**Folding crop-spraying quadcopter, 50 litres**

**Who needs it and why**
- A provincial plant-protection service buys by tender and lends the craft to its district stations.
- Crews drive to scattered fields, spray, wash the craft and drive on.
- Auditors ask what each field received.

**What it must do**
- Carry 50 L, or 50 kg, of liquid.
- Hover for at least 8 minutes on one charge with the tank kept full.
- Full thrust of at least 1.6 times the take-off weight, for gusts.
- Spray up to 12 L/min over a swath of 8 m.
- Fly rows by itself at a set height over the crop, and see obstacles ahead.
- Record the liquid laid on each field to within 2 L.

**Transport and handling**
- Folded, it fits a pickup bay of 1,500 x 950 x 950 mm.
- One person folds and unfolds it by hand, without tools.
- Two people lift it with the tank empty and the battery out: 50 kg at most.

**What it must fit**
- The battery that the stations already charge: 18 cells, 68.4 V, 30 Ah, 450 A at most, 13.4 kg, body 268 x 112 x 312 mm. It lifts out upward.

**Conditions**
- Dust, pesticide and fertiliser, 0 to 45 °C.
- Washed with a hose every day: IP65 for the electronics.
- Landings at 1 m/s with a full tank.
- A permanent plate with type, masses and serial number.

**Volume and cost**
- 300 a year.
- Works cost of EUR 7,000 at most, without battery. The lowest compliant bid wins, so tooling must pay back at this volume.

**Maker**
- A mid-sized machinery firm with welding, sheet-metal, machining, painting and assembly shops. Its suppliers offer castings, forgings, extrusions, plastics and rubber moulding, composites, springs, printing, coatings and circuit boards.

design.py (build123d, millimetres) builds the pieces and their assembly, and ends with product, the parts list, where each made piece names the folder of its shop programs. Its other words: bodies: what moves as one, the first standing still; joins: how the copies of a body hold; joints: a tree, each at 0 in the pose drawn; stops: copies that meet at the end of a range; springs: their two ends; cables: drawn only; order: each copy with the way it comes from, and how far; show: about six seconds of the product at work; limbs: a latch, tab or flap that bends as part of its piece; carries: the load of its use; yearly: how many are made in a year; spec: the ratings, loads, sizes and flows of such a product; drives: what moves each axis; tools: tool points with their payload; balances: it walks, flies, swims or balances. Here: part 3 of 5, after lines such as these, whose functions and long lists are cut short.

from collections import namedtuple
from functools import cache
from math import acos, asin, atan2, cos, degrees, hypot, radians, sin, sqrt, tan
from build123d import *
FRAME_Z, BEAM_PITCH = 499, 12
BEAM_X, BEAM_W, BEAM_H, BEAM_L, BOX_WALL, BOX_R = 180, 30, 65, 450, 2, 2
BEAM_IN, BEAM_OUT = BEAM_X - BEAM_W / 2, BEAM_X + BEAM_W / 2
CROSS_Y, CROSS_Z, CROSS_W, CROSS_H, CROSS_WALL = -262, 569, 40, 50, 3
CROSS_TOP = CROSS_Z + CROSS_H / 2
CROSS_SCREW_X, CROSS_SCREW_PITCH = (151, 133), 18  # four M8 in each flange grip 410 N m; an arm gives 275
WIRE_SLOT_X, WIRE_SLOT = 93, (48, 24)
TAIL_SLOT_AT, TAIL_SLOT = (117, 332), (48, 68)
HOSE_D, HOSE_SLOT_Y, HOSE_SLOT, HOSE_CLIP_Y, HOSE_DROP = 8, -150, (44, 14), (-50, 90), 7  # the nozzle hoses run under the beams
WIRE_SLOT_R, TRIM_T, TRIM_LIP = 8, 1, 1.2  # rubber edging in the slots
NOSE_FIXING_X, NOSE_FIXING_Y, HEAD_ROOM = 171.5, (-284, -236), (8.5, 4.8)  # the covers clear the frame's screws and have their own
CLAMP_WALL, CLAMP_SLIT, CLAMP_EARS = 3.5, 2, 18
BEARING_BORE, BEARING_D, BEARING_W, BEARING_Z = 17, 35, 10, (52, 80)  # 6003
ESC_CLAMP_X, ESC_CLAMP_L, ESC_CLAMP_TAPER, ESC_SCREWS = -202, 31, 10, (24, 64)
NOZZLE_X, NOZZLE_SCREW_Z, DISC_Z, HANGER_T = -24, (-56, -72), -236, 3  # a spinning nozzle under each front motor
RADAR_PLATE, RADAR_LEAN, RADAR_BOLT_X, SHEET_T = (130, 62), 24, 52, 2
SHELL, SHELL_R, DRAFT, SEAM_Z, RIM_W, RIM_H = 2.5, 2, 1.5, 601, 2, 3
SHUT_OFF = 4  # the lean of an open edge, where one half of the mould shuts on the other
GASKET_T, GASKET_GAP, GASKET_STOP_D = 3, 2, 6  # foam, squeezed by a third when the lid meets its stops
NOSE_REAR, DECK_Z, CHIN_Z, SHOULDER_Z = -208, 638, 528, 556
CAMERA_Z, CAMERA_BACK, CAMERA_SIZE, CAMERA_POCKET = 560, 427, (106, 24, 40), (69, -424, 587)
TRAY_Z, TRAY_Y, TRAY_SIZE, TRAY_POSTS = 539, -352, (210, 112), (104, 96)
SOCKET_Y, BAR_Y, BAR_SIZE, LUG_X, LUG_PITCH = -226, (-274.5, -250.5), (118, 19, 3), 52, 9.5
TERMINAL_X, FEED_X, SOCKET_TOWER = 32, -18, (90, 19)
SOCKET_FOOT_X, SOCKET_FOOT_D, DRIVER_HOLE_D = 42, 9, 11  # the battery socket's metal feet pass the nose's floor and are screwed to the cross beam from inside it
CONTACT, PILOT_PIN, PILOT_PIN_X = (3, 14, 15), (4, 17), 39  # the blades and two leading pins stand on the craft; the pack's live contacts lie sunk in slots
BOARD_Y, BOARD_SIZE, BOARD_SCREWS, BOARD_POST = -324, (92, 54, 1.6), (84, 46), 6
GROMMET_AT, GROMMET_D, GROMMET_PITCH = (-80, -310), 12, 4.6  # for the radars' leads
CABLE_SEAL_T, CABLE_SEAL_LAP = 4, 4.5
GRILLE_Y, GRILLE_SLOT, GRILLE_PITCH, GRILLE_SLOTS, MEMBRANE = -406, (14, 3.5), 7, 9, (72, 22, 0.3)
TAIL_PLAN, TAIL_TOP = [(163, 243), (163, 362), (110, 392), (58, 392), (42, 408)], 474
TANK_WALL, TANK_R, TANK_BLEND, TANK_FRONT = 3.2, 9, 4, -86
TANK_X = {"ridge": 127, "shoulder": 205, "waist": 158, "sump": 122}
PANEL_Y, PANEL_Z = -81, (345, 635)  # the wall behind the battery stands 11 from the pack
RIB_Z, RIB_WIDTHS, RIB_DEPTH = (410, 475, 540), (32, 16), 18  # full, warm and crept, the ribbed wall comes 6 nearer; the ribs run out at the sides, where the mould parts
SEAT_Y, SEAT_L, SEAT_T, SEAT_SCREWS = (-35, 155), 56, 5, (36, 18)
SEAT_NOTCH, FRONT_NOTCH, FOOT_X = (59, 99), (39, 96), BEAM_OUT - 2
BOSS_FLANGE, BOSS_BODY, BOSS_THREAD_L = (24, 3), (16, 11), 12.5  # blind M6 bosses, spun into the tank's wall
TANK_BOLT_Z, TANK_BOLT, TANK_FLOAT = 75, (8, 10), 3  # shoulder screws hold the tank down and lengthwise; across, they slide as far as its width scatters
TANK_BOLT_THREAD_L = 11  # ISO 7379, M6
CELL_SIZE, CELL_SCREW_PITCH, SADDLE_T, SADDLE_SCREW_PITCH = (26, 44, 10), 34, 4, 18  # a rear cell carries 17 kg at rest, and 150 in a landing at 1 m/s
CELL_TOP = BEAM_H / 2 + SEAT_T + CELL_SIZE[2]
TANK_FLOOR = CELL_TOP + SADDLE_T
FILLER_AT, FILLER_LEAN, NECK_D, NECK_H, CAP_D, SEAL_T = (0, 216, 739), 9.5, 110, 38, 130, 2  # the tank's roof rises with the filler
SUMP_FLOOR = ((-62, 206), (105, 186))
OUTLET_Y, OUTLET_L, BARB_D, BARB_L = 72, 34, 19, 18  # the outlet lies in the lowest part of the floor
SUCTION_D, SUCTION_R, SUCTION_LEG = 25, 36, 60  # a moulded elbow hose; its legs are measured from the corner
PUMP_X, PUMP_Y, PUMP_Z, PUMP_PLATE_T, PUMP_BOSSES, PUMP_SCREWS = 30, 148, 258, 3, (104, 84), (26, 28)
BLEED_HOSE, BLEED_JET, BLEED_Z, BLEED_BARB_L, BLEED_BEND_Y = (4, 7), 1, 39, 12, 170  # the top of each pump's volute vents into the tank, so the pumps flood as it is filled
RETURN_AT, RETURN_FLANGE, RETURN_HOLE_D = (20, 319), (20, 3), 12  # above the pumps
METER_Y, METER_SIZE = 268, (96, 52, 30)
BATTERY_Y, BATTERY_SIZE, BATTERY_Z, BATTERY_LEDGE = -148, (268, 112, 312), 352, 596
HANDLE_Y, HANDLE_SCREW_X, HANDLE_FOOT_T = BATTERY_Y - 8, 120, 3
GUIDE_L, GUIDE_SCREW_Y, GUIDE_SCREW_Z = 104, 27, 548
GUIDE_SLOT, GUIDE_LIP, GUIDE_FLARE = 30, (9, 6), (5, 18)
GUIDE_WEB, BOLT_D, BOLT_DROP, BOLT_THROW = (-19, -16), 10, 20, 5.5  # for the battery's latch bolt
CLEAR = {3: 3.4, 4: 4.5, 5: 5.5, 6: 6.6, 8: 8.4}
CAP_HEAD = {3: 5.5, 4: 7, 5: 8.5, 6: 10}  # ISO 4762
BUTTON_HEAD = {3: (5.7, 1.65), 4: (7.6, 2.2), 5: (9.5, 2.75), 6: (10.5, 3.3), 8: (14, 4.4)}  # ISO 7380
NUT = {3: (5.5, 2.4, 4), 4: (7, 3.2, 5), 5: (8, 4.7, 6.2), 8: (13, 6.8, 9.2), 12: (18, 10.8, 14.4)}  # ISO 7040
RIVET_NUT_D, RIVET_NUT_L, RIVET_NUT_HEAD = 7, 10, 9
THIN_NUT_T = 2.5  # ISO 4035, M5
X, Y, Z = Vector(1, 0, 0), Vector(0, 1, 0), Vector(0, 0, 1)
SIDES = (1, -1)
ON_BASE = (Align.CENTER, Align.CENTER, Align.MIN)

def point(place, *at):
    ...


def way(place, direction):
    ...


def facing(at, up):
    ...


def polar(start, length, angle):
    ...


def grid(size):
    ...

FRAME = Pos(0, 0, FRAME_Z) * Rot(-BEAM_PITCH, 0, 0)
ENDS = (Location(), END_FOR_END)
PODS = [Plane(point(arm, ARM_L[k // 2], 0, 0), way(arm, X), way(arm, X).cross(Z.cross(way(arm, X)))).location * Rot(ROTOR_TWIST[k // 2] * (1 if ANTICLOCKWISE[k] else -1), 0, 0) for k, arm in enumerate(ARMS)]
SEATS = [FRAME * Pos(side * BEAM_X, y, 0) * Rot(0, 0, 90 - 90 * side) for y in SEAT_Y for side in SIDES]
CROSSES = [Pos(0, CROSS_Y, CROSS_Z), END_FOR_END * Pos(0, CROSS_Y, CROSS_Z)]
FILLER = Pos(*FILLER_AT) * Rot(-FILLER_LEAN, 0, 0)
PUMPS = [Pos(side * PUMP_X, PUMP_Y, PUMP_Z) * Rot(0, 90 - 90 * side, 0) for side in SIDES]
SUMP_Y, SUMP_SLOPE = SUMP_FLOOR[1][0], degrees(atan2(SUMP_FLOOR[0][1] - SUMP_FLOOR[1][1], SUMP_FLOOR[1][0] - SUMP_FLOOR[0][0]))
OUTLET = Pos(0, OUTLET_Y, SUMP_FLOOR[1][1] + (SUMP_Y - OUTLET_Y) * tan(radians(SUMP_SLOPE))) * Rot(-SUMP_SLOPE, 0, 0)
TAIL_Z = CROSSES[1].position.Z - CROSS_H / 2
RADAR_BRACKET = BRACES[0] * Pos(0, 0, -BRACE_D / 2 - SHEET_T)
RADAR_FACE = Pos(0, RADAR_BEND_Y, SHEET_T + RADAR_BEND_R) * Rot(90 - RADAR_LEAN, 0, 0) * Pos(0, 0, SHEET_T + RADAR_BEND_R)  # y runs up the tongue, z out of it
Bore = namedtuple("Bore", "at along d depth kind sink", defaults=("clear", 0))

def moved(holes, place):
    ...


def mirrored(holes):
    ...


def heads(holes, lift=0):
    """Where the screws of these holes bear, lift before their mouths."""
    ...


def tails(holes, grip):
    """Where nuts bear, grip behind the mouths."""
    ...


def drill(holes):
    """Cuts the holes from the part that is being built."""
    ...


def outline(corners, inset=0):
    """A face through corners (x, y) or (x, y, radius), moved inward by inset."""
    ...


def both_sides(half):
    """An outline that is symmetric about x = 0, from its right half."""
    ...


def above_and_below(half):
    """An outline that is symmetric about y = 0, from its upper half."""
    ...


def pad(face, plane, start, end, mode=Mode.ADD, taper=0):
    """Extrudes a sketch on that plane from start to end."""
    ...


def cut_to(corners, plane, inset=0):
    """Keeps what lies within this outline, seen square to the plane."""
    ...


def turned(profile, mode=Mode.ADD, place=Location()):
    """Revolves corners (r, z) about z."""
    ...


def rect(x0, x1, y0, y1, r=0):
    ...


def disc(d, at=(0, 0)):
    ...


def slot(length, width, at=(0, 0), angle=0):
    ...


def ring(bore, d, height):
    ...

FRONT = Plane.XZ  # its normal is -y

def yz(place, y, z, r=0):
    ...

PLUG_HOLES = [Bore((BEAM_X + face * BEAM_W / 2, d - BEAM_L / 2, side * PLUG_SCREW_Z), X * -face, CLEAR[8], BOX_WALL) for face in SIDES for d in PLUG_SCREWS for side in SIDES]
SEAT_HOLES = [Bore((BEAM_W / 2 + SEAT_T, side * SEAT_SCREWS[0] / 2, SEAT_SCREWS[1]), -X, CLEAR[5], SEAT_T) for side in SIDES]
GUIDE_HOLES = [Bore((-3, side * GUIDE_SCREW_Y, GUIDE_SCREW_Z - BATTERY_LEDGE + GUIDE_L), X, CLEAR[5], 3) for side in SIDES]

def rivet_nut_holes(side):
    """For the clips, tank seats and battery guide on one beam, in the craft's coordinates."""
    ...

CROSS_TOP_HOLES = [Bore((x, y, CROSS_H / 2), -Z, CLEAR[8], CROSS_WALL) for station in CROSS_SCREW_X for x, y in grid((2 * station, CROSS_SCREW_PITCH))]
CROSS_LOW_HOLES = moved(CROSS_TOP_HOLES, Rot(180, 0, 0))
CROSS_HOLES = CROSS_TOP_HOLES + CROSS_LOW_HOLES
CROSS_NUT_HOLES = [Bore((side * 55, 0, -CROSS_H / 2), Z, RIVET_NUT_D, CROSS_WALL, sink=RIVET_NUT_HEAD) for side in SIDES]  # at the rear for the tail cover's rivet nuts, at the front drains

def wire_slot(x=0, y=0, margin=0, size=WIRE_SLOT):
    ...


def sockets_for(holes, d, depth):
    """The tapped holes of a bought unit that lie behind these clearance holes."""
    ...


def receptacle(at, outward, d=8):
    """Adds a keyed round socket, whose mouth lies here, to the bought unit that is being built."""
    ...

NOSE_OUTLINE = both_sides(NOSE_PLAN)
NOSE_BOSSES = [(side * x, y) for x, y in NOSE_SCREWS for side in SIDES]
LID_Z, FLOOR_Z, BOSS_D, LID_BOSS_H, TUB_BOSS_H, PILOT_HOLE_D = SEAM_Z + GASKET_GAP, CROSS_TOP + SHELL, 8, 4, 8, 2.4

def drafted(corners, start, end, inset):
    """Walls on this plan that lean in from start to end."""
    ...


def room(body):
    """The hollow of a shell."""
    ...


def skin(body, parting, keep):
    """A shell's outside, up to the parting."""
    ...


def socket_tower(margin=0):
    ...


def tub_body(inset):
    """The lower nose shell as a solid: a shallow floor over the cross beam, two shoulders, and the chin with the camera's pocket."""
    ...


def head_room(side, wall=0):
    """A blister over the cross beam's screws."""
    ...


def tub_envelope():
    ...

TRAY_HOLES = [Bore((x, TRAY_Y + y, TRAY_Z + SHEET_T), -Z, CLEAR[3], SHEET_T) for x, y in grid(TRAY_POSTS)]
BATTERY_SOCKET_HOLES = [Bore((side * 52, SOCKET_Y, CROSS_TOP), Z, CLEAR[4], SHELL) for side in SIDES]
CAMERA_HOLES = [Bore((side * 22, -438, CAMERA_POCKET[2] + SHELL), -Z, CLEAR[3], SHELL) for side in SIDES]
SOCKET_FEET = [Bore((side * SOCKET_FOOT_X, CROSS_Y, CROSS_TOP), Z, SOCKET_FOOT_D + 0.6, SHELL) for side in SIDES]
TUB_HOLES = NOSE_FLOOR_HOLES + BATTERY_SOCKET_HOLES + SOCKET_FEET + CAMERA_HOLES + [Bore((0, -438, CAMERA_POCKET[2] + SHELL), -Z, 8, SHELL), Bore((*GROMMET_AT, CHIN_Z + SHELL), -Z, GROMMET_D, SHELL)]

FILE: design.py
@cache
def make_nose_tub():
    with BuildPart() as part:
        add(tub_envelope())
        add(room(tub_body), mode=Mode.SUBTRACT)
        for h in TRAY_HOLES:
            pad(disc(6, h.at[:2]), Plane.XY, TRAY_Z, CHIN_Z + 1, taper=-1)
            pad(disc(PILOT_HOLE_D, h.at[:2]), Plane.XY, TRAY_Z, CHIN_Z + 1.5, Mode.SUBTRACT, taper=0.6)
        for at in NOSE_BOSSES:
            pad(disc(GASKET_STOP_D, at), Plane.XY, SEAM_Z, LID_Z, taper=DRAFT)
            pad(disc(PILOT_HOLE_D, at), Plane.XY, LID_Z, SEAM_Z - TUB_BOSS_H, Mode.SUBTRACT, taper=0.6)
        for side in SIDES:
            add(head_room(side, SHELL))
            add(head_room(side), mode=Mode.SUBTRACT)
            pad(wire_slot(side * WIRE_SLOT_X, CROSS_Y, TRIM_LIP + 0.4), Plane.XY, FLOOR_Z + 1, CROSS_TOP - 1, Mode.SUBTRACT, taper=DRAFT)
        for n in range(GRILLE_SLOTS):  # behind the camera
            pad(slot(*GRILLE_SLOT, ((n - GRILLE_SLOTS // 2) * GRILLE_PITCH, GRILLE_Y), 90), Plane.XY, CHIN_Z + SHELL + 1, CHIN_Z - 1, Mode.SUBTRACT, taper=DRAFT)
        drill(TUB_HOLES)
    return part.part


@cache
def make_grille_membrane():
    with BuildPart() as part:
        with BuildSketch():
            RectangleRounded(*MEMBRANE[:2], 3)
        extrude(amount=MEMBRANE[2])
    return part.part


# From the slot's middle: x, y, the lead's diameter. Four power leads, two signal leads, and the spray hub's
SEAL_WAYS = [(8.5, -7.3, 6), (1, -4, 6), (1, 4, 6), (8.5, 7.3, 6), (17, -7.3, 4), (17, 7.3, 4), (14.5, 0, 6.5)]


@cache
def make_cable_seal():
    """Closed-cell foam over the opening in the nose's floor. It grips each lead, which is laid in through a knife cut."""
    with BuildPart() as part:
        pad(wire_slot(margin=CABLE_SEAL_LAP), Plane.XY, 0, CABLE_SEAL_T)
        drill([Bore((x, y, 0), Z, d, CABLE_SEAL_T) for x, y, d in SEAL_WAYS])
    return part.part


@cache
def make_nose_gasket():
    with BuildPart() as part:
        with BuildSketch():
            add(outline(NOSE_OUTLINE, -RIM_W / 2))
            add(outline(NOSE_OUTLINE, SHELL), mode=Mode.SUBTRACT)
        extrude(amount=GASKET_T)
    return part.part


SOCKET_FLANGE_Z, SOCKET_FLANGE_W = DECK_Z - SHELL - GASKET_GAP, 4.5


@cache
def make_socket_gasket():
    with BuildPart() as part:
        with BuildSketch():
            add(socket_tower(SOCKET_FLANGE_W))
            add(socket_tower(0.2), mode=Mode.SUBTRACT)
        extrude(amount=GASKET_T)
    return part.part


@cache
def make_grommet():
    groove, flange = GROMMET_D / 2 + 0.5, GROMMET_D / 2 + 1.2
    with BuildPart() as part:
        turned([(0, -1.5), (groove, -1.5), (flange, 0), (groove, 0), (groove, SHELL), (flange, SHELL), (groove, SHELL + 1.5), (0, SHELL + 1.5)])
        drill([Bore((0, side * GROMMET_PITCH / 2, -1.5), Z, 3, SHELL + 3) for side in SIDES])
    return part.part


CAMERA_THREADS = sockets_for(CAMERA_HOLES, 3, 7)


@cache
def make_camera():
    (width, depth, height), back = CAMERA_SIZE, CAMERA_BACK
    with BuildPart() as part:
        pad(slot(width, height, (0, CAMERA_Z)), FRONT, back, back + depth)
        pad(outline(rect(-28, 28, CAMERA_Z, CAMERA_POCKET[2], 2)), FRONT, back + 3, back + 19)
        pad(outline(rect(-19, 19, CAMERA_Z - 17, CAMERA_Z + 13, 7)), FRONT, back + depth, back + depth + 6, taper=12)
        pad(disc(19, (0, CAMERA_Z - 5)), FRONT, back + depth, back + depth + 10)
        drill([Bore((0, -back - depth - 10, CAMERA_Z - 5), Y, 14, 1.5, "flat")] + [Bore((side * 34, -back - depth, CAMERA_Z - 2), Y, 20, 2, "flat") for side in SIDES] + CAMERA_THREADS)
    return part.part


@cache
def make_camera_lens():
    with BuildPart() as part:
        Cylinder(7, 1.5, align=ON_BASE)
    return part.part


@cache
def make_headlamp():
    with BuildPart() as part:
        turned([(0, 0), (10, 0), (10, 1), (5, 2.5, 6), (0, 2.5)])
    return part.part


# The cased units on the tray: place, size
TRAY_UNITS = {"Flight controller": ((0, -380), (72, 50, 20)), "Converter": ((80, -335), (44, 70, 22)), "RTK receiver": ((-80, -348), (44, 46, 15)), "Radio": ((-80, -391), (44, 32, 16)),
              "Fuse block": ((80, -391), (44, 32, 22))}
TRAY_TOP, DAMPER_T = TRAY_Z + SHEET_T, 4
UNIT_HOLES = {name: [Bore((x, y + side * (size[1] / 2 - 6), TRAY_Z), Z, CLEAR[3], SHEET_T) for side in SIDES] for name, ((x, y), size) in TRAY_UNITS.items() if name != "Flight controller"}
BOARD_HOLES = [Bore((x, BOARD_Y + y, TRAY_TOP + BOARD_POST + BOARD_SIZE[2]), -Z, 3.2, BOARD_SIZE[2]) for x, y in grid(BOARD_SCREWS)]


@cache
def make_avionics_tray():
    with BuildPart() as part:
        with BuildSketch():
            with Locations((0, TRAY_Y)):
                RectangleRounded(*TRAY_SIZE, 8)
            with Locations(*[h.at[:2] for h in TRAY_HOLES + sum(UNIT_HOLES.values(), [])]):
                Circle(CLEAR[3] / 2, mode=Mode.SUBTRACT)
            with Locations(*[h.at[:2] for h in BOARD_HOLES]):
                Circle(2.1, mode=Mode.SUBTRACT)  # self-clinching standoffs
            with Locations(GROMMET_AT):
                Circle(GROMMET_D / 2, mode=Mode.SUBTRACT)
        extrude(amount=SHEET_T)
    return part.part


def cased_unit(name):
    """A finned case with a row of sockets on top."""
    at, (length, width, height) = TRAY_UNITS[name]
    with BuildPart() as part:
        pad(outline(rect(at[0] - length / 2, at[0] + length / 2, at[1] - width / 2, at[1] + width / 2, 3)), Plane.XY, TRAY_TOP, TRAY_TOP + height)
        with Locations((*at, TRAY_TOP + height)):
            with Locations((0, -4)), GridLocations(5, 0, int(length / 5) - 1, 1):
                Box(2, width - 16, 5, mode=Mode.SUBTRACT)
            with Locations((0, width / 2 - 6)), GridLocations(12, 0, int(length / 14), 1):
                Box(9, 5, 8, mode=Mode.SUBTRACT)
        drill(sockets_for(UNIT_HOLES.get(name, []), 3, 6))
    return part.part


@cache
def make_flight_controller():
    return cased_unit("Flight controller")


@cache
def make_converter():
    return cased_unit("Converter")


@cache
def make_rtk_receiver():
    return cased_unit("RTK receiver")


@cache
def make_radio():
    return cased_unit("Radio")


@cache
def make_fuse_block():
    return cased_unit("Fuse block")


@cache
def make_damper_pad():
    with BuildPart() as part:
        with BuildSketch():
            RectangleRounded(64, 42, 4)
            RectangleRounded(40, 18, 4, mode=Mode.SUBTRACT)
        extrude(amount=DAMPER_T)
    return part.part


@cache
def make_hub_board():
    with BuildPart() as part:
        with BuildSketch():
            Rectangle(*BOARD_SIZE[:2])
            with Locations(*grid(BOARD_SCREWS)):
                Circle(1.6, mode=Mode.SUBTRACT)
        extrude(amount=BOARD_SIZE[2])
    return part.part


@cache
def make_antenna():
    with BuildPart() as part:
        turned([(0, 0), (10, 0), (11, -1), (11, -46), (4, -48), (4, -56), (0, -56)])
    return part.part


BAR_Z = FLOOR_Z + 9
BAR_HOLES = [Bore((x, y, BAR_SIZE[2]), -Z, CLEAR[4], BAR_SIZE[2]) for x, y in [*grid((2 * LUG_X, LUG_PITCH)), (FEED_X, 0)]]
TERMINAL_HOLES = [Bore((side * TERMINAL_X, 0, BAR_SIZE[2]), -Z, CLEAR[5], BAR_SIZE[2]) for side in SIDES]
BARS = [Pos(0, y, BAR_Z) for y in BAR_Y]
BATTERY_SOCKET_THREADS = sockets_for(BATTERY_SOCKET_HOLES, 4, 7) + [h for bar in BARS for h in sockets_for(moved(BAR_HOLES, bar), 4, 8) + sockets_for(moved(TERMINAL_HOLES, bar), 5, 8)]
BATTERY_SOCKET_THREADS += [Bore(h.at, Z, 5, 8.5, "flat") for h in SOCKET_FEET]
CONTACTS, SOCKET_TOP = [(x, SOCKET_Y) for x in range(-30, 31, 12)], DECK_Z + 3


@cache
def make_battery_socket():
    with BuildPart() as part:
        pad(outline(rect(-61, 61, BAR_Y[0] - 11, SOCKET_Y + 11, 4)), Plane.XY, FLOOR_Z, BAR_Z)
        pad(outline(rect(-LUG_X - LUG_L - 4, LUG_X + LUG_L + 4, sum(BAR_Y) / 2 - 1.5, sum(BAR_Y) / 2 + 1.5)), Plane.XY, BAR_Z, BAR_Z + 14)  # barrier between the poles, past the lugs' ends
        pad(socket_tower(), Plane.XY, BAR_Z, SOCKET_TOP)
        pad(socket_tower(SOCKET_FLANGE_W), Plane.XY, SOCKET_FLANGE_Z - 2, SOCKET_FLANGE_Z)
        with Locations(*[(*at, SOCKET_TOP) for at in CONTACTS]):
            Box(CONTACT[0] - 0.1, CONTACT[1] - 1, CONTACT[2], align=ON_BASE)
        r, high = PILOT_PIN[0] / 2 - 0.1, PILOT_PIN[1]
        for side, foot in zip(SIDES, SOCKET_FEET):
            turned([(0, 0), (r, 0), (r, high - 2), (r - 1.2, high), (0, high)], place=Pos(side * PILOT_PIN_X, SOCKET_Y, SOCKET_TOP))
            pad(disc(SOCKET_FOOT_D, foot.at[:2]), Plane.XY, CROSS_TOP, FLOOR_Z)
        drill(BATTERY_SOCKET_THREADS)
    return part.part


@cache
def make_bus_bar():
    with BuildPart() as part:
        pad(outline(rect(-BAR_SIZE[0] / 2, BAR_SIZE[0] / 2, -BAR_SIZE[1] / 2, BAR_SIZE[1] / 2, 2)), Plane.XY, 0, BAR_SIZE[2])
        drill(BAR_HOLES + TERMINAL_HOLES)
    return part.part


LUG_T, LUG_L = 1.5, 24


@cache
def make_cable_lug():
    with BuildPart() as part:
        pad(outline([(-4.4, -4.4, 4), (12, -4.4), (12, 4.4), (-4.4, 4.4, 4)]), Plane.XY, 0, LUG_T)
        pad(disc(8, (0, 4.2)), Plane.YZ, 9, LUG_L)
        drill([Bore((0, 0, LUG_T), -Z, 4.3, LUG_T), Bore((LUG_L, 0, 4.2), -X, 6.2, 11, "flat")])
    return part.part


# ======== Tail ========
TAIL_DECK, CROSS_REAR = TAIL_Z + CROSS_H + SHELL, CROSS_W / 2 - CROSS_Y
TAIL_COVER_HOLES = [Bore((h.at.X, h.at.Y, TAIL_DECK), -Z, CLEAR[5], SHELL) for h in moved(CROSS_NUT_HOLES, CROSSES[1])]
TAIL_TRAY_HOLES = [Bore((h.at.X, h.at.Y, TAIL_Z - SHEET_T), Z, CLEAR[8], SHEET_T) for h in moved(CROSS_TOP_HOLES, CROSSES[1])]
METER_HOLES = [Bore((side * 36, METER_Y + 21, TAIL_Z), -Z, CLEAR[4], SHEET_T) for side in SIDES]
SPRAY_HUB_Y, SPRAY_HUB_SIZE = 346, (130, 76, 46)
SPRAY_HUB_HOLES = [Bore((side * 55, SPRAY_HUB_Y, TAIL_Z - SHEET_T), Z, CLEAR[4], SHEET_T) for side in SIDES]
# On each side, from the middle of its foot: y, z, diameter, and the angle of the second key, which no other kind of socket has. On the right, trunk is CAN and sensor the level switch
SPRAY_SOCKETS = {"trunk": (-24, 32, 20, 60), "nozzle": (4, 32, 16, 90), "pump": (26, 32, 12, 120), "front cell": (-22, 11, 10, 150), "rear cell": (0, 11, 10, 180), "sensor": (22, 11, 10, 210)}
CAN_SOCKET, LEVEL_SOCKET, SPRAY_SOCKET_X = (-24, 32, 12, 240), (22, 11, 10, 270), SPRAY_HUB_SIZE[0] / 2 + 6


def tail_body(inset):
    with BuildPart() as roof:
        pad(outline([(230, TAIL_Z - 9), (230, TAIL_DECK), (286, TAIL_DECK), (298, TAIL_TOP), (372, TAIL_TOP - 6), (420, 425), (420, TAIL_Z - 9)], inset), Plane.YZ, -200, 200)
        cut_to(both_sides([(180, TAIL_Z - 9), (180, TAIL_DECK), (150, TAIL_DECK), (112, TAIL_TOP + 4)]), FRONT, inset)
    with BuildPart() as part:
        drafted(both_sides(TAIL_PLAN), TAIL_Z, TAIL_TOP + 5, inset)
        add(roof.part, mode=Mode.INTERSECT)
    return part.part


def tail_envelope():
    return skin(tail_body, TAIL_Z, Keep.TOP)


def tail_window():
    """The cover is open toward the cross beam, under its deck."""
    low, top, edge = TAIL_Z - 1, TAIL_DECK - SHELL, CROSS_REAR + 0.5
    with BuildPart() as part:
        pad(outline([(200, low), (edge + (top - low) * tan(radians(SHUT_OFF)), low), (edge, top), (200, top)]), Plane.YZ, -200, 200)
    return part.part


def tail_notches():
    """The deck clears the cross beam's screws."""
    with BuildPart() as part:
        for side in SIDES:
            pad(outline(rect(side * (CROSS_SCREW_X[1] - HEAD_ROOM[0]), side * 200, 200, CROSS_REAR - 1)), Plane.XY, TAIL_DECK - SHELL, TAIL_TOP)
    return part.part


@cache
def make_tail_cover():
    with BuildPart() as part:
        add(tail_envelope())
        add(room(tail_body), mode=Mode.SUBTRACT)
        add(tail_window(), mode=Mode.SUBTRACT)
        add(tail_notches(), mode=Mode.SUBTRACT)
        for side in SIDES:
            for y in range(304, 353, 12):  # vents
                pad(slot(20, 5, (side * 143, y)), Plane.XY, TAIL_DECK - 6, TAIL_TOP, Mode.SUBTRACT, taper=1)
        drill(TAIL_COVER_HOLES)
    return part.part


@cache
def make_tail_tray():
    with BuildPart() as part:
        with BuildSketch():
            add(outline(both_sides([(x, y, 4) for x, y in TAIL_PLAN])))
            for h in TAIL_TRAY_HOLES + METER_HOLES + SPRAY_HUB_HOLES:
                add(disc(h.d, h.at[:2]), mode=Mode.SUBTRACT)
            for side in SIDES:
                for y in (-CROSS_Y - WIRE_SLOT[1] / 2, -CROSS_Y):  # a notch round the cross beam's slot
                    add(wire_slot(side * WIRE_SLOT_X, y, 2), mode=Mode.SUBTRACT)
                add(wire_slot(side * TAIL_SLOT_AT[0], TAIL_SLOT_AT[1], size=TAIL_SLOT), mode=Mode.SUBTRACT)
        extrude(amount=SHEET_T)
    return part.part


SPRAY_HUB_THREADS, METER_THREADS = sockets_for(SPRAY_HUB_HOLES, 4, 8), sockets_for(METER_HOLES, 4, 8)


def keyed_socket(at, outward, d, key):
    """Adds a sealed round socket to the bought unit that is being built; the plug's shell enters its groove only if both keys fit."""
    place = Plane(at, Z, outward)
    pad(disc(d), place, -9, 0)
    pad(disc(d - 2) - disc(d - 5), place, -6, 0, Mode.SUBTRACT)
    for angle in (0, key):
        pad(Rot(0, 0, angle) * outline(rect(d / 2 - 2, d / 2 - 0.5, -0.6, 0.6)), place, -6, 0)


@cache
def make_spray_hub():
    length, width, height = SPRAY_HUB_SIZE
    with BuildPart() as part:
        pad(outline(rect(-length / 2, length / 2, SPRAY_HUB_Y - width / 2, SPRAY_HUB_Y + width / 2, 6)), Plane.XY, TAIL_Z, TAIL_Z + height)
        with Locations((0, SPRAY_HUB_Y, TAIL_Z + height)), GridLocations(6, 0, 19, 1):
            Box(3, width - 10, 8, mode=Mode.SUBTRACT)
        for side, sockets in zip(SIDES, (SPRAY_SOCKETS, {**SPRAY_SOCKETS, "trunk": CAN_SOCKET, "sensor": LEVEL_SOCKET})):
            for y, z, d, key in sockets.values():
                keyed_socket((side * SPRAY_SOCKET_X, SPRAY_HUB_Y + y, TAIL_Z + z), X * side, d, key)
        drill(SPRAY_HUB_THREADS)
    return part.part


METER_Z = TAIL_Z - SHEET_T - METER_SIZE[2] / 2
METER_PLUG = ((0, METER_Y + METER_SIZE[1] / 2 + 6, METER_Z), Y)


@cache
def make_flow_meter():
    length, width, height = METER_SIZE
    with BuildPart() as part:
        pad(outline(rect(-length / 2, length / 2, METER_Y - width / 2, METER_Y + width / 2 + 2, 6)), Plane.XY, METER_Z - height / 2, METER_Z + height / 2)
        for side in SIDES:
            pad(disc(13, (side * 24, METER_Y - 8)), Plane.XY, METER_Z, METER_Z - height / 2 - 14)
            pad(disc(13, (METER_Y - 8, METER_Z)), Plane.YZ, side * 30, side * (length / 2 + 14))
            drill([Bore((side * 24, METER_Y - 8, METER_Z - height / 2 - 14), Z, 8, height / 2 + 20, "flat"), Bore((side * (length / 2 + 14), METER_Y - 8, METER_Z), X * -side, 7.9, length / 2 - 10, "flat")])
        receptacle(*METER_PLUG)
        drill(METER_THREADS)
    return part.part


# ======== Tank and spray system ========
def tank_floor(y, height=TANK_FLOOR):
    """The point at this station that lies so high over the beams' middle."""
    return y, FRAME_Z + height / cos(radians(BEAM_PITCH)) - y * tan(radians(BEAM_PITCH))


def rounded_block(side, front):
    """What a side outline and a front outline have in common, with all edges rounded, and grown by the blend."""
    with BuildPart() as part:
        pad(outline(side, -TANK_BLEND), Plane.YZ, -300, 300)
        cut_to(both_sides(front), FRONT, -TANK_BLEND)
        fillet(part.edges(), TANK_R + TANK_BLEND)
    return part.part


@cache
def tank_body():
    """Larger than the tank by the blend: offset back, it has a fillet in every hollow edge."""
    ridge, shoulder, waist, sump = TANK_X.values()
    skirt, half = TANK_FLOOR + 1.5, SEAT_NOTCH[0] / 2
    notches = [(SEAT_Y[1] + half, skirt), (SEAT_Y[1] + half, SEAT_NOTCH[1]), (SEAT_Y[1] - half, SEAT_NOTCH[1]), (SEAT_Y[1] - half, skirt), (FRONT_NOTCH[0], skirt), FRONT_NOTCH]
    rib = above_and_below([(PANEL_Y, RIB_WIDTHS[0] / 2, 0), (PANEL_Y + RIB_DEPTH, RIB_WIDTHS[1] / 2, 7)])
    ribs = [(y, z + rise, r) for z in RIB_Z[::-1] for y, rise, r in rib]
    with BuildPart() as wings:
        pad(outline([tank_floor(PANEL_Y + 1.5, FRONT_NOTCH[1]), (PANEL_Y + 1.5, 659), (30, 716), (270, 676), tank_floor(270, skirt), *(yz(FRAME, *c) for c in notches)], -TANK_BLEND), Plane.YZ,
            -shoulder - TANK_BLEND, shoulder + TANK_BLEND)
        chamfer(wings.edges().filter_by(Axis.X, reverse=True).filter_by(lambda e: e.center().Z > 680 or e.center().Y < PANEL_Y + 2.5), 17)
        fillet(wings.edges(), TANK_R + TANK_BLEND)
    with BuildPart() as part:
        add(wings.part)
        add(rounded_block([tank_floor(-64), (-64, 640), (220, 640), tank_floor(220)], [(FOOT_X, 400), (FOOT_X, 800)]))  # stands on the saddles of the weighing cells
        add(rounded_block([(-20, 470), (TANK_FRONT, 680), (TANK_FRONT, 708), yz(FILLER, -166, 0)[:2], yz(FILLER, 83, 0)[:2], (368, 560), (325, 486)], [(ridge, 400), (ridge, 800)]))
        add(rounded_block([(PANEL_Y, PANEL_Z[1]), *ribs, (PANEL_Y, PANEL_Z[0]), (95, 322), (143, 372), (143, PANEL_Z[1])], [(waist, 700), (waist, 378), (sump - 12, 300)]))
        add(rounded_block([(PANEL_Y + 6, 370), *SUMP_FLOOR, (SUMP_Y, 370)], [(sump, 700), (sump, 100)]))
        add(rounded_block([(100, 560), (100, 342), (205, 358), (226, 402), (226, 560)], [(sump - 6, 700), (sump - 6, 100)]))  # over the pumps
    return part.part.solid()


@cache
def tank_room():
    """51.5 litres."""
    return tank_body().offset_3d([], -TANK_BLEND - TANK_WALL)


@cache
def tank_skin():
    with BuildPart() as part:
        add(tank_body().offset_3d([], -TANK_BLEND))
        for side in SIDES:
            for y in range(204, 250, 9):  # grip flutes
                pad(slot(18, 4, yz(FRAME, y, TANK_FLOOR + 20)[:2], 90), Plane.YZ, side * (TANK_X["shoulder"] - 0.6), side * 220, Mode.SUBTRACT)
    return part.part


FILLER_HOLE, OUTLET_HOLE = Bore(FILLER.position, way(FILLER, -Z), 105, TANK_WALL + 1), Bore(OUTLET.position, way(OUTLET, Z), 28, TANK_WALL + 1)
PUMP_BOSS_AT = [(x, PUMP_Z + z) for x, z in grid(PUMP_BOSSES)]
BOSS_HOLES = [Bore(point(seat, FOOT_X - BEAM_X, 0, TANK_BOLT_Z), way(seat, -X), BOSS_BODY[0], TANK_WALL + 1) for seat in SEATS] + [Bore((x, SUMP_Y, z), -Y, BOSS_BODY[0], TANK_WALL + 1) for x, z in PUMP_BOSS_AT]
RETURN_HOLES = [Bore((side * RETURN_AT[0], SUMP_Y, RETURN_AT[1]), -Y, RETURN_HOLE_D, TANK_WALL + 1) for side in SIDES]
BOSS_THREAD = Bore((0, 0, BOSS_FLANGE[1]), -Z, 6, BOSS_THREAD_L, "flat")


@cache
def make_tank():
    with BuildPart() as part:
        add(tank_skin())
        add(tank_room(), mode=Mode.SUBTRACT)
        drill([FILLER_HOLE, OUTLET_HOLE, *BOSS_HOLES, *RETURN_HOLES])
    return part.part


NECK_PITCH, NECK_THREAD_Z, NECK_NOSE, FILLER_BORE = 3, (8, 26), 106, 99


@cache
def make_filler_neck():
    spigot, r = FILLER_HOLE.d / 2 - 0.1, NECK_D / 2
    with BuildPart() as part:
        turned([(FILLER_BORE / 2, -3), (spigot, -3), (spigot, 0), (r + 6, 0), (r + 6, 1), (r, 1.5, 5), (r, NECK_THREAD_Z[1]), (NECK_NOSE / 2, NECK_THREAD_Z[1] + 1),
                (NECK_NOSE / 2, NECK_H, 0.5), (FILLER_BORE / 2, NECK_H)])
    return part.part


@cache
def make_tank_boss():
    (flange, high), (d, deep) = BOSS_FLANGE, BOSS_BODY
    with BuildPart() as part:
        turned([(0, -deep), (d / 2 - 1, -deep), (d / 2 - 0.1, 1 - deep), (d / 2 - 0.1, 0), (flange / 2, 0), (flange / 2, high), (0, high)])
        drill([BOSS_THREAD])
    return part.part


BARB_START, TEE_BARB_START, BARB_BORE = 19, 30, BARB_D - 4
SUCTION_CORNER = Vector(0, PUMP_Y, PUMP_Z - TEE_BARB_START - SUCTION_LEG)
SUCTION_ENDS = [facing(SUCTION_CORNER - inward * SUCTION_LEG, inward) for inward in (Y, -Z)]  # where the hose begins on each barb; z runs into it


def barb(start):
    return [(BARB_BORE / 2, 0), (BARB_D / 2, 0), (BARB_D / 2, start + BARB_L - 2), (BARB_D / 2 - 1, start + BARB_L), (BARB_BORE / 2, start + BARB_L)]

@cache
def make_outlet_fitting():
    """An elbow whose mouth lies flush with the tank's floor and whose barb is level, with the drain plug under it."""
    spigot, low, branch = OUTLET_HOLE.d / 2 - 0.1, -OUTLET_L, OUTLET.inverse() * SUCTION_ENDS[0] * Pos(0, 0, -BARB_START)
    with BuildPart() as part:
        turned([(0, 3), (spigot, 3), (spigot, 0), (22, 0), (22, -3), (14, -3), (14, low), (0, low)])
        turned(barb(BARB_START), place=branch)
        with BuildSketch(Plane.XY.offset(low)):
            RegularPolygon(10, 6)
        extrude(amount=-4)
        drill([Bore((0, 0, 3), -Z, 22, OUTLET_L, "flat"), Bore(branch.position, way(branch, Z), BARB_BORE, BARB_START)])
    return part.part


CAP_Z, CAP_LIP, CAP_WALL, VENT_D, SEAL_SQUEEZE = NECK_H + SEAL_T, 10, 3, 24, 1
CAP_MOUTH, CAP_THREAD_END, CAP_CORE = 8, 30, 106.5


def cap_envelope():
    rim, top = CAP_D / 2, CAP_Z + CAP_WALL
    wing = [(30, CAP_Z), (36, top + 5), (52, top + 10, 6), (rim - 3, top + 8, 4), (rim - 2.5, CAP_Z)]
    with BuildPart() as rib:
        pad(outline(wing), FRONT, -3, 3)
        cut_to(both_sides([(2.2, CAP_Z), (1.8, top + 12)]), Plane.YZ)
    with BuildPart() as part:
        turned([(0, CAP_Z - CAP_LIP), (rim, CAP_Z - CAP_LIP), (rim - 0.3, top, 2), (26.5, top), (26.3, top + 3), (24.2, top + 3), (24, top), (0, top)])
        with PolarLocations(0, 4, 12):
            add(rib.part)
        pad(slot(18, 11, (-rim - 1, 0)), Plane.XY, CAP_Z - CAP_LIP, CAP_Z - CAP_LIP + 3)  # eye for a tether
    return part.part


@cache
def cap_blank():
    """As moulded: the skirt's bore is the thread's core."""
    rim, lip = CAP_D / 2, CAP_Z - CAP_LIP
    with BuildPart() as part:
        add(cap_envelope())
        turned([(0, lip), (rim - 2.5, lip), (rim - 2.8, CAP_Z), (0, CAP_Z)], Mode.SUBTRACT)
        turned([(CAP_CORE / 2 + 0.32, CAP_MOUTH), (NECK_D / 2 + 2.7, CAP_MOUTH), (NECK_D / 2 + 3.02, CAP_Z), (CAP_CORE / 2, CAP_Z)])
        drill([Bore((0, 0, CAP_Z + CAP_WALL), -Z, VENT_D, CAP_WALL), Bore((-rim - 4.5, 0, lip), Z, 5, 3)])
    return part.part


@cache
def make_tank_cap():
    with BuildPart() as part:
        add(cap_blank())
        pad(disc(NECK_D), Plane.XY, CAP_MOUTH, CAP_THREAD_END, Mode.SUBTRACT)
    return part.part


@cache
def make_cap_seal():
    """Closed-cell foam: about 100 N squeeze it by a third."""
    return ring(FILLER_BORE - 3, CAP_CORE + 0.8, SEAL_T + SEAL_SQUEEZE)


@cache
def make_vent():
    """The tank breathes both ways under the hood and through a 16 mm throat; the umbrella and duckbill in it, which shut against a splash, are left out."""
    with BuildPart() as part:
        turned([(8, -CAP_WALL - 3), (VENT_D / 2 - 0.4, -CAP_WALL - 3), (VENT_D / 2 + 0.4, -CAP_WALL), (VENT_D / 2, -CAP_WALL), (VENT_D / 2, 0), (20, 0), (20, 7.5, 2), (0, 8.5), (0, 5.5), (8, 5.5)])
        drill([Bore((0, 0, 3.2), Vector(*polar((0, 0), 1, a)), 4, 21) for a in range(0, 360, 45)])
    return part.part


CELL_HOLES = [Bore((0, side * CELL_SCREW_PITCH / 2, BEAM_H / 2), Z, CLEAR[3], SEAT_T, sink=6.8) for side in SIDES]
SEAT_SECTION = [(BEAM_W / 2, 8), (BEAM_W / 2 + SEAT_T, 8, 1), (BEAM_W / 2 + SEAT_T, BEAM_H / 2 + SEAT_T, 2), (-BEAM_W / 2 + 1, BEAM_H / 2 + SEAT_T, 1), (-BEAM_W / 2 + 1, BEAM_H / 2), (BEAM_W / 2, BEAM_H / 2)]


@cache
def make_tank_seat():
    with BuildPart() as part:
        pad(outline(SEAT_SECTION), FRONT, -SEAT_L / 2, SEAT_L / 2)
        drill(SEAT_HOLES + CELL_HOLES)
    return part.part


SADDLE_HOLES = [Bore((0, side * SADDLE_SCREW_PITCH / 2, TANK_FLOOR), -Z, CLEAR[4], SADDLE_T, sink=9) for side in SIDES]
CELL_THREADS = sockets_for(CELL_HOLES, 3, 6) + sockets_for(SADDLE_HOLES, 4, 7)


@cache
def make_weighing_cell():
    width, length, height = CELL_SIZE
    with BuildPart() as part:
        pad(outline(rect(-width / 2, width / 2, -length / 2, length / 2, 4)), Plane.XY, CELL_TOP - height, CELL_TOP - 2)
        pad(outline(rect(-width / 2 + 1, width / 2 - 1, -14, 14, 3)), Plane.XY, CELL_TOP - 2, CELL_TOP)
        drill(CELL_THREADS)
    return part.part


BOSS_X = FOOT_X - BEAM_X + BOSS_FLANGE[1]
SADDLE_IN, SADDLE_OUT, SADDLE_TOP = BOSS_X + TANK_FLOAT, BOSS_X + TANK_FLOAT + SADDLE_T, TANK_BOLT_Z + 11
SADDLE_SECTION = [(-12, CELL_TOP), (SADDLE_OUT, CELL_TOP, 3), (SADDLE_OUT, SADDLE_TOP, 1), (SADDLE_IN + 2, SADDLE_TOP), (SADDLE_IN, SADDLE_TOP - 4), (SADDLE_IN, TANK_FLOOR, 3), (-12, TANK_FLOOR, 2)]
TANK_BOLT_HOLE = Bore((SADDLE_OUT, 0, TANK_BOLT_Z), -X, TANK_BOLT[0] + 1, SADDLE_T)


@cache
def make_tank_saddle():
    """Stands on the weighing cell alone; the tank lies in it and is bolted to it, so nothing bears past the cell."""
    with BuildPart() as part:
        pad(outline(SADDLE_SECTION), FRONT, -CELL_SIZE[1] / 2, CELL_SIZE[1] / 2)
        drill([*SADDLE_HOLES, TANK_BOLT_HOLE])
    return part.part


@cache
def make_tank_bolt():
    d, length = TANK_BOLT
    return screw(6, TANK_BOLT_THREAD_L, [(3, 0), (d / 2, 0), (d / 2, length), (6.5, length), (6.5, length + 5), (6, length + 5.5)], 4, 3.3)


PORT_D, PORT_L = 26.4, 12  # G3/4
LEVEL_PLUG = ((0, PUMP_Y, PUMP_Z + 24), Z)


@cache
def make_suction_tee():
    """Its union nuts draw the pumps onto flat seals, so the pumps don't turn."""
    with BuildPart() as part:
        turned(barb(TEE_BARB_START), place=facing((0, PUMP_Y, PUMP_Z), -Z))
        pad(disc(36, (0, PUMP_Z)), FRONT, -PUMP_Y + 19, -PUMP_Y - 34)
        pad(disc(30, (PUMP_Y, PUMP_Z)), Plane.YZ, -PUMP_X, PUMP_X)
        for plane, r, length in ((Plane((0, PUMP_Y + 22, PUMP_Z), z_dir=Y), 22, 16), *((Plane((side * PUMP_X, PUMP_Y, PUMP_Z), z_dir=X * -side), 19, 11) for side in SIDES)):  # the strainer's cap, and the nuts
            with BuildSketch(plane):
                RegularPolygon(r, 12)
            extrude(amount=length)
        receptacle(*LEVEL_PLUG)
        drill([Bore((0, PUMP_Y - 14, PUMP_Z), Y, 24, 44, "flat"), Bore((PUMP_X, PUMP_Y, PUMP_Z), -X, 18, 2 * PUMP_X), Bore((0, PUMP_Y, PUMP_Z), -Z, BARB_BORE, TEE_BARB_START)]
              + [Bore((side * PUMP_X, PUMP_Y, PUMP_Z), X * -side, PORT_D, PORT_L, "flat") for side in SIDES])
    return part.part


def hose(bore, d, corners, radius):
    """Drawn a little tight on its barbs."""
    with BuildPart() as part:
        with BuildLine() as line:
            FilletPolyline(*corners, radius=radius)
        with BuildSketch(Plane(corners[0], z_dir=corners[1] - corners[0])):
            Circle(d / 2)
            Circle(bore / 2 - 0.2, mode=Mode.SUBTRACT)
        sweep(path=line.wire())
    return part.part


@cache
def make_suction_hose():
    """Moulded to this shape; it covers both barbs from end to end."""
    return hose(BARB_D, SUCTION_D, [SUCTION_ENDS[0].position, SUCTION_CORNER, SUCTION_ENDS[1].position], SUCTION_R)


@cache
def make_ear_clamp():
    return ring(SUCTION_D - 0.6, SUCTION_D + 0.8, 7)


PUMP_PLATE_Y, PUMP_FOOT_X = SUMP_Y + BOSS_FLANGE[1], 71
PUMP_FOOT = PUMP_Y - PUMP_PLATE_Y - PUMP_PLATE_T
PUMP_OUTLET, PUMP_PLUG = (26, 52, 0), ((104, 14, 0), X)
PUMP_FOOT_HOLES = [Bore((PUMP_FOOT_X + x, -PUMP_FOOT - PUMP_PLATE_T, z), Y, CLEAR[4], PUMP_PLATE_T) for x, z in grid(PUMP_SCREWS)]
VOLUTE_PORTS = [Bore((PUMP_OUTLET[0], 0, side * 32), Z * -side, 5, 7.5, "flat") for side in SIDES]  # the upper one vents and the lower one drains, whichever way the pump lies
PUMP_THREADS = sockets_for(PUMP_FOOT_HOLES, 4, 8) + VOLUTE_PORTS
PUMP_PLATE_HOLES = [Bore((x, PUMP_PLATE_Y + PUMP_PLATE_T, z), -Y, CLEAR[6], PUMP_PLATE_T) for x, z in PUMP_BOSS_AT]


@cache
def make_pump_plate():
    (width, height), end = PUMP_BOSSES, PUMP_X + PUMP_FOOT_X + 21
    with BuildPart() as part:
        with BuildSketch():
            add(outline(above_and_below(both_sides([(end, 22, 5), (width / 2 + 10, height / 2 + 10, 8)]))))
            RectangleRounded(width - 24, height - 14, 12, mode=Mode.SUBTRACT)
            with GridLocations(*PUMP_BOSSES, 2, 2):
                Circle(CLEAR[6] / 2, mode=Mode.SUBTRACT)
            with GridLocations(2 * (PUMP_X + PUMP_FOOT_X), 0, 2, 1), GridLocations(*PUMP_SCREWS, 2, 2):
                Circle(CLEAR[4] / 2, mode=Mode.SUBTRACT)
        extrude(amount=PUMP_PLATE_T)
    return part.part


@cache
def make_pump_case():
    axis = Rot(0, 90, 0)
    with BuildPart() as part:
        turned([(8, -PORT_L), (PORT_D / 2, -PORT_L), (PORT_D / 2, 0), (20, 0), (20, 12), (32, 16), (32, 38), (28, 38), (28, 100, 4), (0, 100), (0, 90), (15.3, 90), (15.3, 52), (4.05, 52), (4.05, 32),
                (25, 32), (25, 20), (8, 20)], place=axis)
        pad(disc(13, PUMP_OUTLET[::2]), FRONT, -28, -PUMP_OUTLET[1])
        pad(outline(rect(PUMP_FOOT_X - 19, PUMP_FOOT_X + 19, -20, 20, 3)), FRONT, 18, PUMP_FOOT)
        for a in range(0, 360, 30):  # cooling ribs
            add(Rot(a, 0, 0) * Solid.make_box(52, 2, 4, Plane((42, -1, 27))))
        for h in VOLUTE_PORTS:
            pad(disc(10), Plane(h.at, z_dir=h.along), 0, 3)
        receptacle(*PUMP_PLUG)
        drill([Bore(PUMP_OUTLET, -Y, 8, 30), *PUMP_THREADS])
    return part.part


@cache
def make_pump_impeller():
    with BuildPart() as part:
        turned([(0, 24), (4, 24), (4, 29), (23, 29), (23, 31.5), (4, 31.5), (4, 52.2), (15, 52.2), (15, 89.8), (0, 89.8)])
        with Locations((0, 0, 21)), PolarLocations(15, 6):
            Box(15, 2, 8, rotation=(0, 0, 25), align=ON_BASE)
    return part.part


VOLUTE_TOPS, VOLUTE_DRAINS = ([facing(point(pump, VOLUTE_PORTS[0].at[0], 0, 0) + up * VOLUTE_PORTS[0].at[2], up) for pump in PUMPS] for up in (Z, -Z))
BLEED_ELBOWS = [Pos(top.position) for top in VOLUTE_TOPS]
ELBOW_BARB, RETURN_BARB = facing((0, 5, BLEED_Z - VOLUTE_PORTS[0].at[2]), Y), Pos(0, 0, RETURN_FLANGE[1] + 3)
BLEED_ENDS = [(elbow * ELBOW_BARB, fitting * RETURN_BARB) for elbow, fitting in zip(BLEED_ELBOWS, heads(RETURN_HOLES))]  # where each hose begins on its two barbs; z runs into it
BLEEDS = [Plane(start.position, (end.position - start.position) - Y * (end.position - start.position).Y, Y).location for start, end in BLEED_ENDS]


def bleed_barb(place):
    """Adds a barb for the bleed hose to the fitting that is being built."""
    r = BLEED_HOSE[0] / 2
    turned([(0, -4), (r + 1.5, -4), (r + 1.5, 0), (r, 0), (r, BLEED_BARB_L - 4), (r + 0.3, BLEED_BARB_L - 4), (r - 0.3, BLEED_BARB_L), (0, BLEED_BARB_L)], place=place)


@cache
def make_bleed_elbow():
    """Air passes its jet in seconds; at 2 bar it returns 0.6 L/min to the tank, before the flow meter."""
    barb_z = ELBOW_BARB.position.Z
    with BuildPart() as part:
        turned([(0, -5), (2.5, -5), (2.5, 0), (4.5, 0), (4.5, barb_z + 5, 1), (0, barb_z + 5)])
        bleed_barb(ELBOW_BARB)
        drill([Bore((0, 0, -5), Z, 2.4, barb_z + 7, "flat"), Bore((0, 0, barb_z), Y, BLEED_JET, 4), Bore((0, 3, barb_z), Y, 2.5, BLEED_BARB_L + 2)])
    return part.part


@cache
def make_drain_plug():
    return screw(5, 5, [(2.5, 0), (4, 0), (4, 3), (3.5, 3.5)], 2.5, 2.5)


@cache
def make_return_fitting():
    (flange, high), spigot = RETURN_FLANGE, RETURN_HOLE_D / 2 - 0.1
    with BuildPart() as part:
        turned([(0, -3), (spigot, -3), (spigot, 0), (flange / 2, 0), (flange / 2, high), (0, high)])
        bleed_barb(RETURN_BARB)
        drill([Bore((0, 0, -3), Z, 2.5, RETURN_BARB.position.Z + BLEED_BARB_L + 3)])
    return part.part


@cache
def make_bleed_hose():
    """A U from the pump's elbow up to the tank; its legs are level, and it rises between them."""
    end, bend = point(BLEEDS[0].inverse(), BLEED_ENDS[0][1].position), Z * (BLEED_BEND_Y - BLEEDS[0].position.Y + 3 * BLEED_HOSE[1])
    return hose(*BLEED_HOSE, [Vector(), bend, bend + X * end.X, end], 3 * BLEED_HOSE[1])


@cache
def make_bleed_clamp():
    return ring(BLEED_HOSE[1] - 0.4, BLEED_HOSE[1] + 0.8, 5)


# ======== Battery ========
BOLT_HOLES = [Bore((GUIDE_WEB[0], 0, GUIDE_L - BOLT_DROP), X, BOLT_D, GUIDE_WEB[1] - GUIDE_WEB[0])]


def guide_section():
    half, tip, foot = GUIDE_SLOT / 2, GUIDE_WEB[0] - GUIDE_LIP[0], GUIDE_SCREW_Y + 6
    with BuildSketch() as sketch:
        add(outline(above_and_below([(GUIDE_WEB[0], half), (tip, half, 1), (tip, half + GUIDE_LIP[1], 1), (GUIDE_WEB[0], half + GUIDE_LIP[1], 1), (GUIDE_WEB[1], half + 3, 1.5), (-3, half + 3, 1.5), (-3, foot), (0, foot)])))
        add(outline(rect(GUIDE_WEB[1], -3, -half, half, 1.5)), mode=Mode.SUBTRACT)
    return sketch.sketch.face()


@cache
def make_battery_guide():
    with BuildPart() as part:
        pad(guide_section(), Plane.XY, 0, GUIDE_L)
        pad(outline(both_sides([(GUIDE_SLOT / 2, GUIDE_L - GUIDE_FLARE[1]), (GUIDE_SLOT / 2 + GUIDE_FLARE[0], GUIDE_L)])), Plane.YZ, GUIDE_WEB[0] - GUIDE_LIP[0], GUIDE_WEB[0], Mode.SUBTRACT)  # the mouth's flare
        drill(GUIDE_HOLES + BOLT_HOLES)
    return part.part


BATTERY_TOP, RUNNER_X, RUNNER_W = BATTERY_Z + BATTERY_SIZE[2], BEAM_IN + GUIDE_WEB[0] - 1, GUIDE_SLOT - 1
BOLT_Z, RELEASE_Z = BATTERY_LEDGE - BOLT_DROP, BATTERY_TOP - 20
HANDLE = Pos(0, HANDLE_Y, BATTERY_TOP)
HANDLE_HOLES = [Bore((side * HANDLE_SCREW_X, 0, HANDLE_FOOT_T), -Z, CLEAR[5], HANDLE_FOOT_T) for side in SIDES]
HANDLE_THREADS = sockets_for(moved(HANDLE_HOLES, HANDLE), 5, 8.5)


def latch_slide(play=0, throw=0):
    """The release pad on the pack's right side and the bolt that it draws in; with play and throw, their room."""
    side, y = -BATTERY_SIZE[0] / 2, BATTERY_Y
    with BuildPart() as part:
        pad(outline(rect(y - 34, y + 34, RELEASE_Z - 9, RELEASE_Z + 9, 3), -play), Plane.YZ, side - 1, side + 10 + throw)
        pad(outline(rect(y - 6, y + 6, BOLT_Z - 6, RELEASE_Z), -play), Plane.YZ, side + 6, side + 10 + throw)
        pad(disc(BOLT_D - 0.6 + 2 * play, (y, BOLT_Z)), Plane.YZ, -RUNNER_X - BOLT_THROW + 0.5, side + 8)
    return part.part


@cache
def make_battery_latch():
    """Sprung outward; the ramp under the bolt rides over the guide as the pack drops in."""
    tip = -RUNNER_X - BOLT_THROW + 0.5
    with BuildPart() as part:
        add(latch_slide())
        pad(outline([(tip, BOLT_Z + 2), (tip, BOLT_Z - 6), (tip + 6, BOLT_Z - 6)]), FRONT, -BATTERY_Y - BOLT_D, -BATTERY_Y + BOLT_D, Mode.SUBTRACT)
    return part.part


@cache
def make_battery():
    (width, depth, _), y = BATTERY_SIZE, BATTERY_Y
    with BuildPart() as runners:  # pointed both ways at their lower ends
        pad(outline(both_sides([(RUNNER_X, BATTERY_LEDGE), (RUNNER_X, 490), (width / 2 - 4, 470)])), FRONT, -y - RUNNER_W, -y + RUNNER_W)
        cut_to([(y + across, z) for across, z in both_sides([(RUNNER_W / 2, BATTERY_LEDGE), (RUNNER_W / 2, 505), (RUNNER_W / 2 - 9, 470)])], Plane.YZ)
    with BuildPart() as part:
        pad(outline(rect(-width / 2 + 2, width / 2 - 2, y - depth / 2 + 3, y + depth / 2 - 3, 5)), Plane.XY, BATTERY_Z, BATTERY_LEDGE + 24)
        pad(outline(rect(-width / 2, width / 2, y - depth / 2, y + depth / 2, 7)), Plane.XY, BATTERY_LEDGE + 24, BATTERY_TOP)
        chamfer(part.faces().sort_by(Axis.Z)[-1].edges(), 4)
        pad(outline(rect(-width / 2, width / 2, y - depth / 2, y + depth / 2, 7)), Plane.XY, BATTERY_Z, BATTERY_Z + 14)
        with Locations((0, y, BATTERY_Z + 14)):
            with GridLocations(15, 0, 17, 1):
                Box(6, depth, BATTERY_LEDGE + 10 - BATTERY_Z, align=ON_BASE)  # cooling ribs
            with GridLocations(0, 38, 1, 3):
                Box(width, 8, BATTERY_LEDGE + 10 - BATTERY_Z, align=ON_BASE)
        add(runners.part)
        pad(outline(rect(-RUNNER_X - 7, RUNNER_X + 7, y - 24, y + 24, 3)), Plane.XY, BATTERY_LEDGE, BATTERY_LEDGE + 26)  # ledges that stand on the guides
        pad(outline(rect(-52, 52, SOCKET_Y - 16, y - 40, 6)), Plane.XY, SOCKET_TOP + 0.5, BATTERY_TOP - 3)  # plug
        with Locations(*[(*at, SOCKET_TOP + 0.5) for at in CONTACTS]):
            Box(*CONTACT, align=ON_BASE, mode=Mode.SUBTRACT)
        drill([Bore((side * PILOT_PIN_X, SOCKET_Y, SOCKET_TOP + 0.5), Z, *PILOT_PIN, "flat", PILOT_PIN[0] + 2) for side in SIDES] + HANDLE_THREADS)
        with Locations((0, y - 38, BATTERY_TOP)), GridLocations(9, 0, 24, 1):
            Box(3, 16, 2, mode=Mode.SUBTRACT)
        pad(slot(70, 16, (0, y + 28)), Plane.XY, BATTERY_TOP - 1.5, BATTERY_TOP, Mode.SUBTRACT)  # charge gauge
        pad(disc(18, (-112, y + 28)), Plane.XY, BATTERY_TOP, BATTERY_TOP + 1.5)  # power button
        add(latch_slide(0.1, BOLT_THROW), mode=Mode.SUBTRACT)
    return part.part


@cache
def make_battery_handle():
    with BuildPart() as part:
        pad(outline([(114, 0), (68, 38, 14), (-68, 38, 14), (-114, 0), (-92, 0), (-62, 27, 10), (62, 27, 10), (92, 0)]), FRONT, -13, 13)
        chamfer(part.edges().filter_by(lambda e: abs(e.center().Y) > 12 and e.center().Z > 1), 2)
        for h in HANDLE_HOLES:  # feet
            x = h.at[0] * (1 - 9 / HANDLE_SCREW_X)
            pad(outline(rect(x - 17, x + 17, -11, 11, 4)), Plane.XY, 0, HANDLE_FOOT_T)
        drill(HANDLE_HOLES)
    return part.part


# ======== Standard parts ========
def screw(d, length, head, key, depth):
    with BuildPart() as part:
        turned([(0, -length), (d * 0.4, -length), (d / 2, d * 0.1 - length), *head, (0, head[-1][1])])
        with BuildSketch(Plane.XY.offset(head[-1][1])):
            RegularPolygon(key / 2, 6, major_radius=False)
        extrude(amount=-depth, mode=Mode.SUBTRACT)
    return part.part


@cache
def cap_screw(d, length):
    r = CAP_HEAD[d] / 2
    return screw(d, length, [(d / 2, 0), (r, 0), (r, 0.9 * d), (r - 0.1 * d, d)], d - 1 if d > 3 else 2.5, 0.55 * d)


@cache
def button_screw(d, length):
    r, height = BUTTON_HEAD[d][0] / 2, BUTTON_HEAD[d][1]
    return screw(d, length, [(d / 2, 0), (r, 0), (r, 0.15 * height), (0.9 * r, 0.4 * height), (0.42 * r, height)], 0.6 * d, 0.6 * height)


@cache
def sunk_screw(d, length):
    return screw(d, length, [(d / 2, -0.62 * d), (1.12 * d, 0)], 0.65 * d, 0.44 * d)


@cache
def tapping_screw(d, length):
    return screw(d, length, [(d / 2, 0), (0.95 * d, 0), (0.95 * d, 0.48 * d), (0.62 * d, 0.83 * d)], 0.7 * d, 0.45 * d)


@cache
def nut(d):
    flats, height, top = NUT[d]
    with BuildPart() as part:
        with BuildSketch():
            RegularPolygon(flats / 2, 6, major_radius=False)
        extrude(amount=height)
        Cylinder(0.46 * flats, top, align=ON_BASE)
        Cylinder(d / 2, top, align=ON_BASE, mode=Mode.SUBTRACT)
    return part.part


@cache
def dowel(d, length):
    with BuildPart() as part:
        turned([(0, 0), (d / 2 - 0.5, 0), (d / 2, 0.5), (d / 2, length - 0.5), (d / 2 - 0.5, length), (0, length)])
    return part.part


@cache
def make_thin_nut():
    with BuildPart() as part:
        with BuildSketch():
            RegularPolygon(NUT[5][0] / 2, 6, major_radius=False)
            Circle(2.5, mode=Mode.SUBTRACT)
        extrude(amount=THIN_NUT_T)
    return part.part


@cache
def make_rivet_nut():
    with BuildPart() as part:
        turned([(2.5, 0), (RIVET_NUT_HEAD / 2, 0), (RIVET_NUT_D / 2, (RIVET_NUT_HEAD - RIVET_NUT_D) / 2), (RIVET_NUT_D / 2, RIVET_NUT_L), (2.5, RIVET_NUT_L)])
    return part.part


@cache
def make_standoff():
    return ring(3, 4.2, BOARD_POST + SHEET_T)


@cache
def make_inner_ring():
    return ring(BEARING_BORE, 22.8, BEARING_W)


@cache
def make_outer_ring():
    return ring(23, BEARING_D, BEARING_W)


# ======== Where the copies go ========
def at_corners(holes):
    """Holes of the front left corner, at all four."""
    return [h for end in ENDS for hand in (holes, mirrored(holes)) for h in moved(hand, end)]


def on_each(places, spots):
    return [place * spot for place in places for spot in spots]


HERE = [Location()]
FLAT_ON_Y = Rot(90, 0, 0)
RIVET_NUT_HOLES = rivet_nut_holes(1) + rivet_nut_holes(-1) + moved(CROSS_NUT_HOLES, CROSSES[1])
HANGER_GRIP = CLAMP_EARS + 2 * HANGER_T
BEARINGS = on_each(PODS, [Pos(0, 0, z) for z in BEARING_Z])
ESC_CLAMPS = on_each(PODS, [Pos(ESC_CLAMP_X, 0, 0)])
RADAR = RADAR_BRACKET * RADAR_FACE
LENS_Y = -CAMERA_BACK - CAMERA_SIZE[1]
PLACES = {
    "Left beam": [FRAME * Pos(BEAM_X, 0, 0)], "Right beam": [FRAME * Pos(-BEAM_X, 0, 0)], "Cross beam": CROSSES,
    "Rivet nut": tails(RIVET_NUT_HOLES, 0),
    "Beam screw": heads(at_corners(moved(PLUG_HOLES, FRAME))),
    "Cross screw": heads(moved(CROSS_HOLES, CROSSES[0]) + moved(CROSS_LOW_HOLES, CROSSES[1])),
    "Cable edging": on_each(CROSSES, [Pos(side * WIRE_SLOT_X, 0, CROSS_H / 2 - CROSS_WALL) for side in SIDES]), "Tray edging": [Pos(side * TAIL_SLOT_AT[0], TAIL_SLOT_AT[1], TAIL_Z - SHEET_T) for side in SIDES],
    "Hose edging": [FRAME * Pos(side * BEAM_X, HOSE_SLOT_Y, -BEAM_H / 2) for side in SIDES], "Hose clip": [FRAME * Pos(side * BEAM_X, y, -BEAM_H / 2) for side in SIDES for y in HOSE_CLIP_Y],
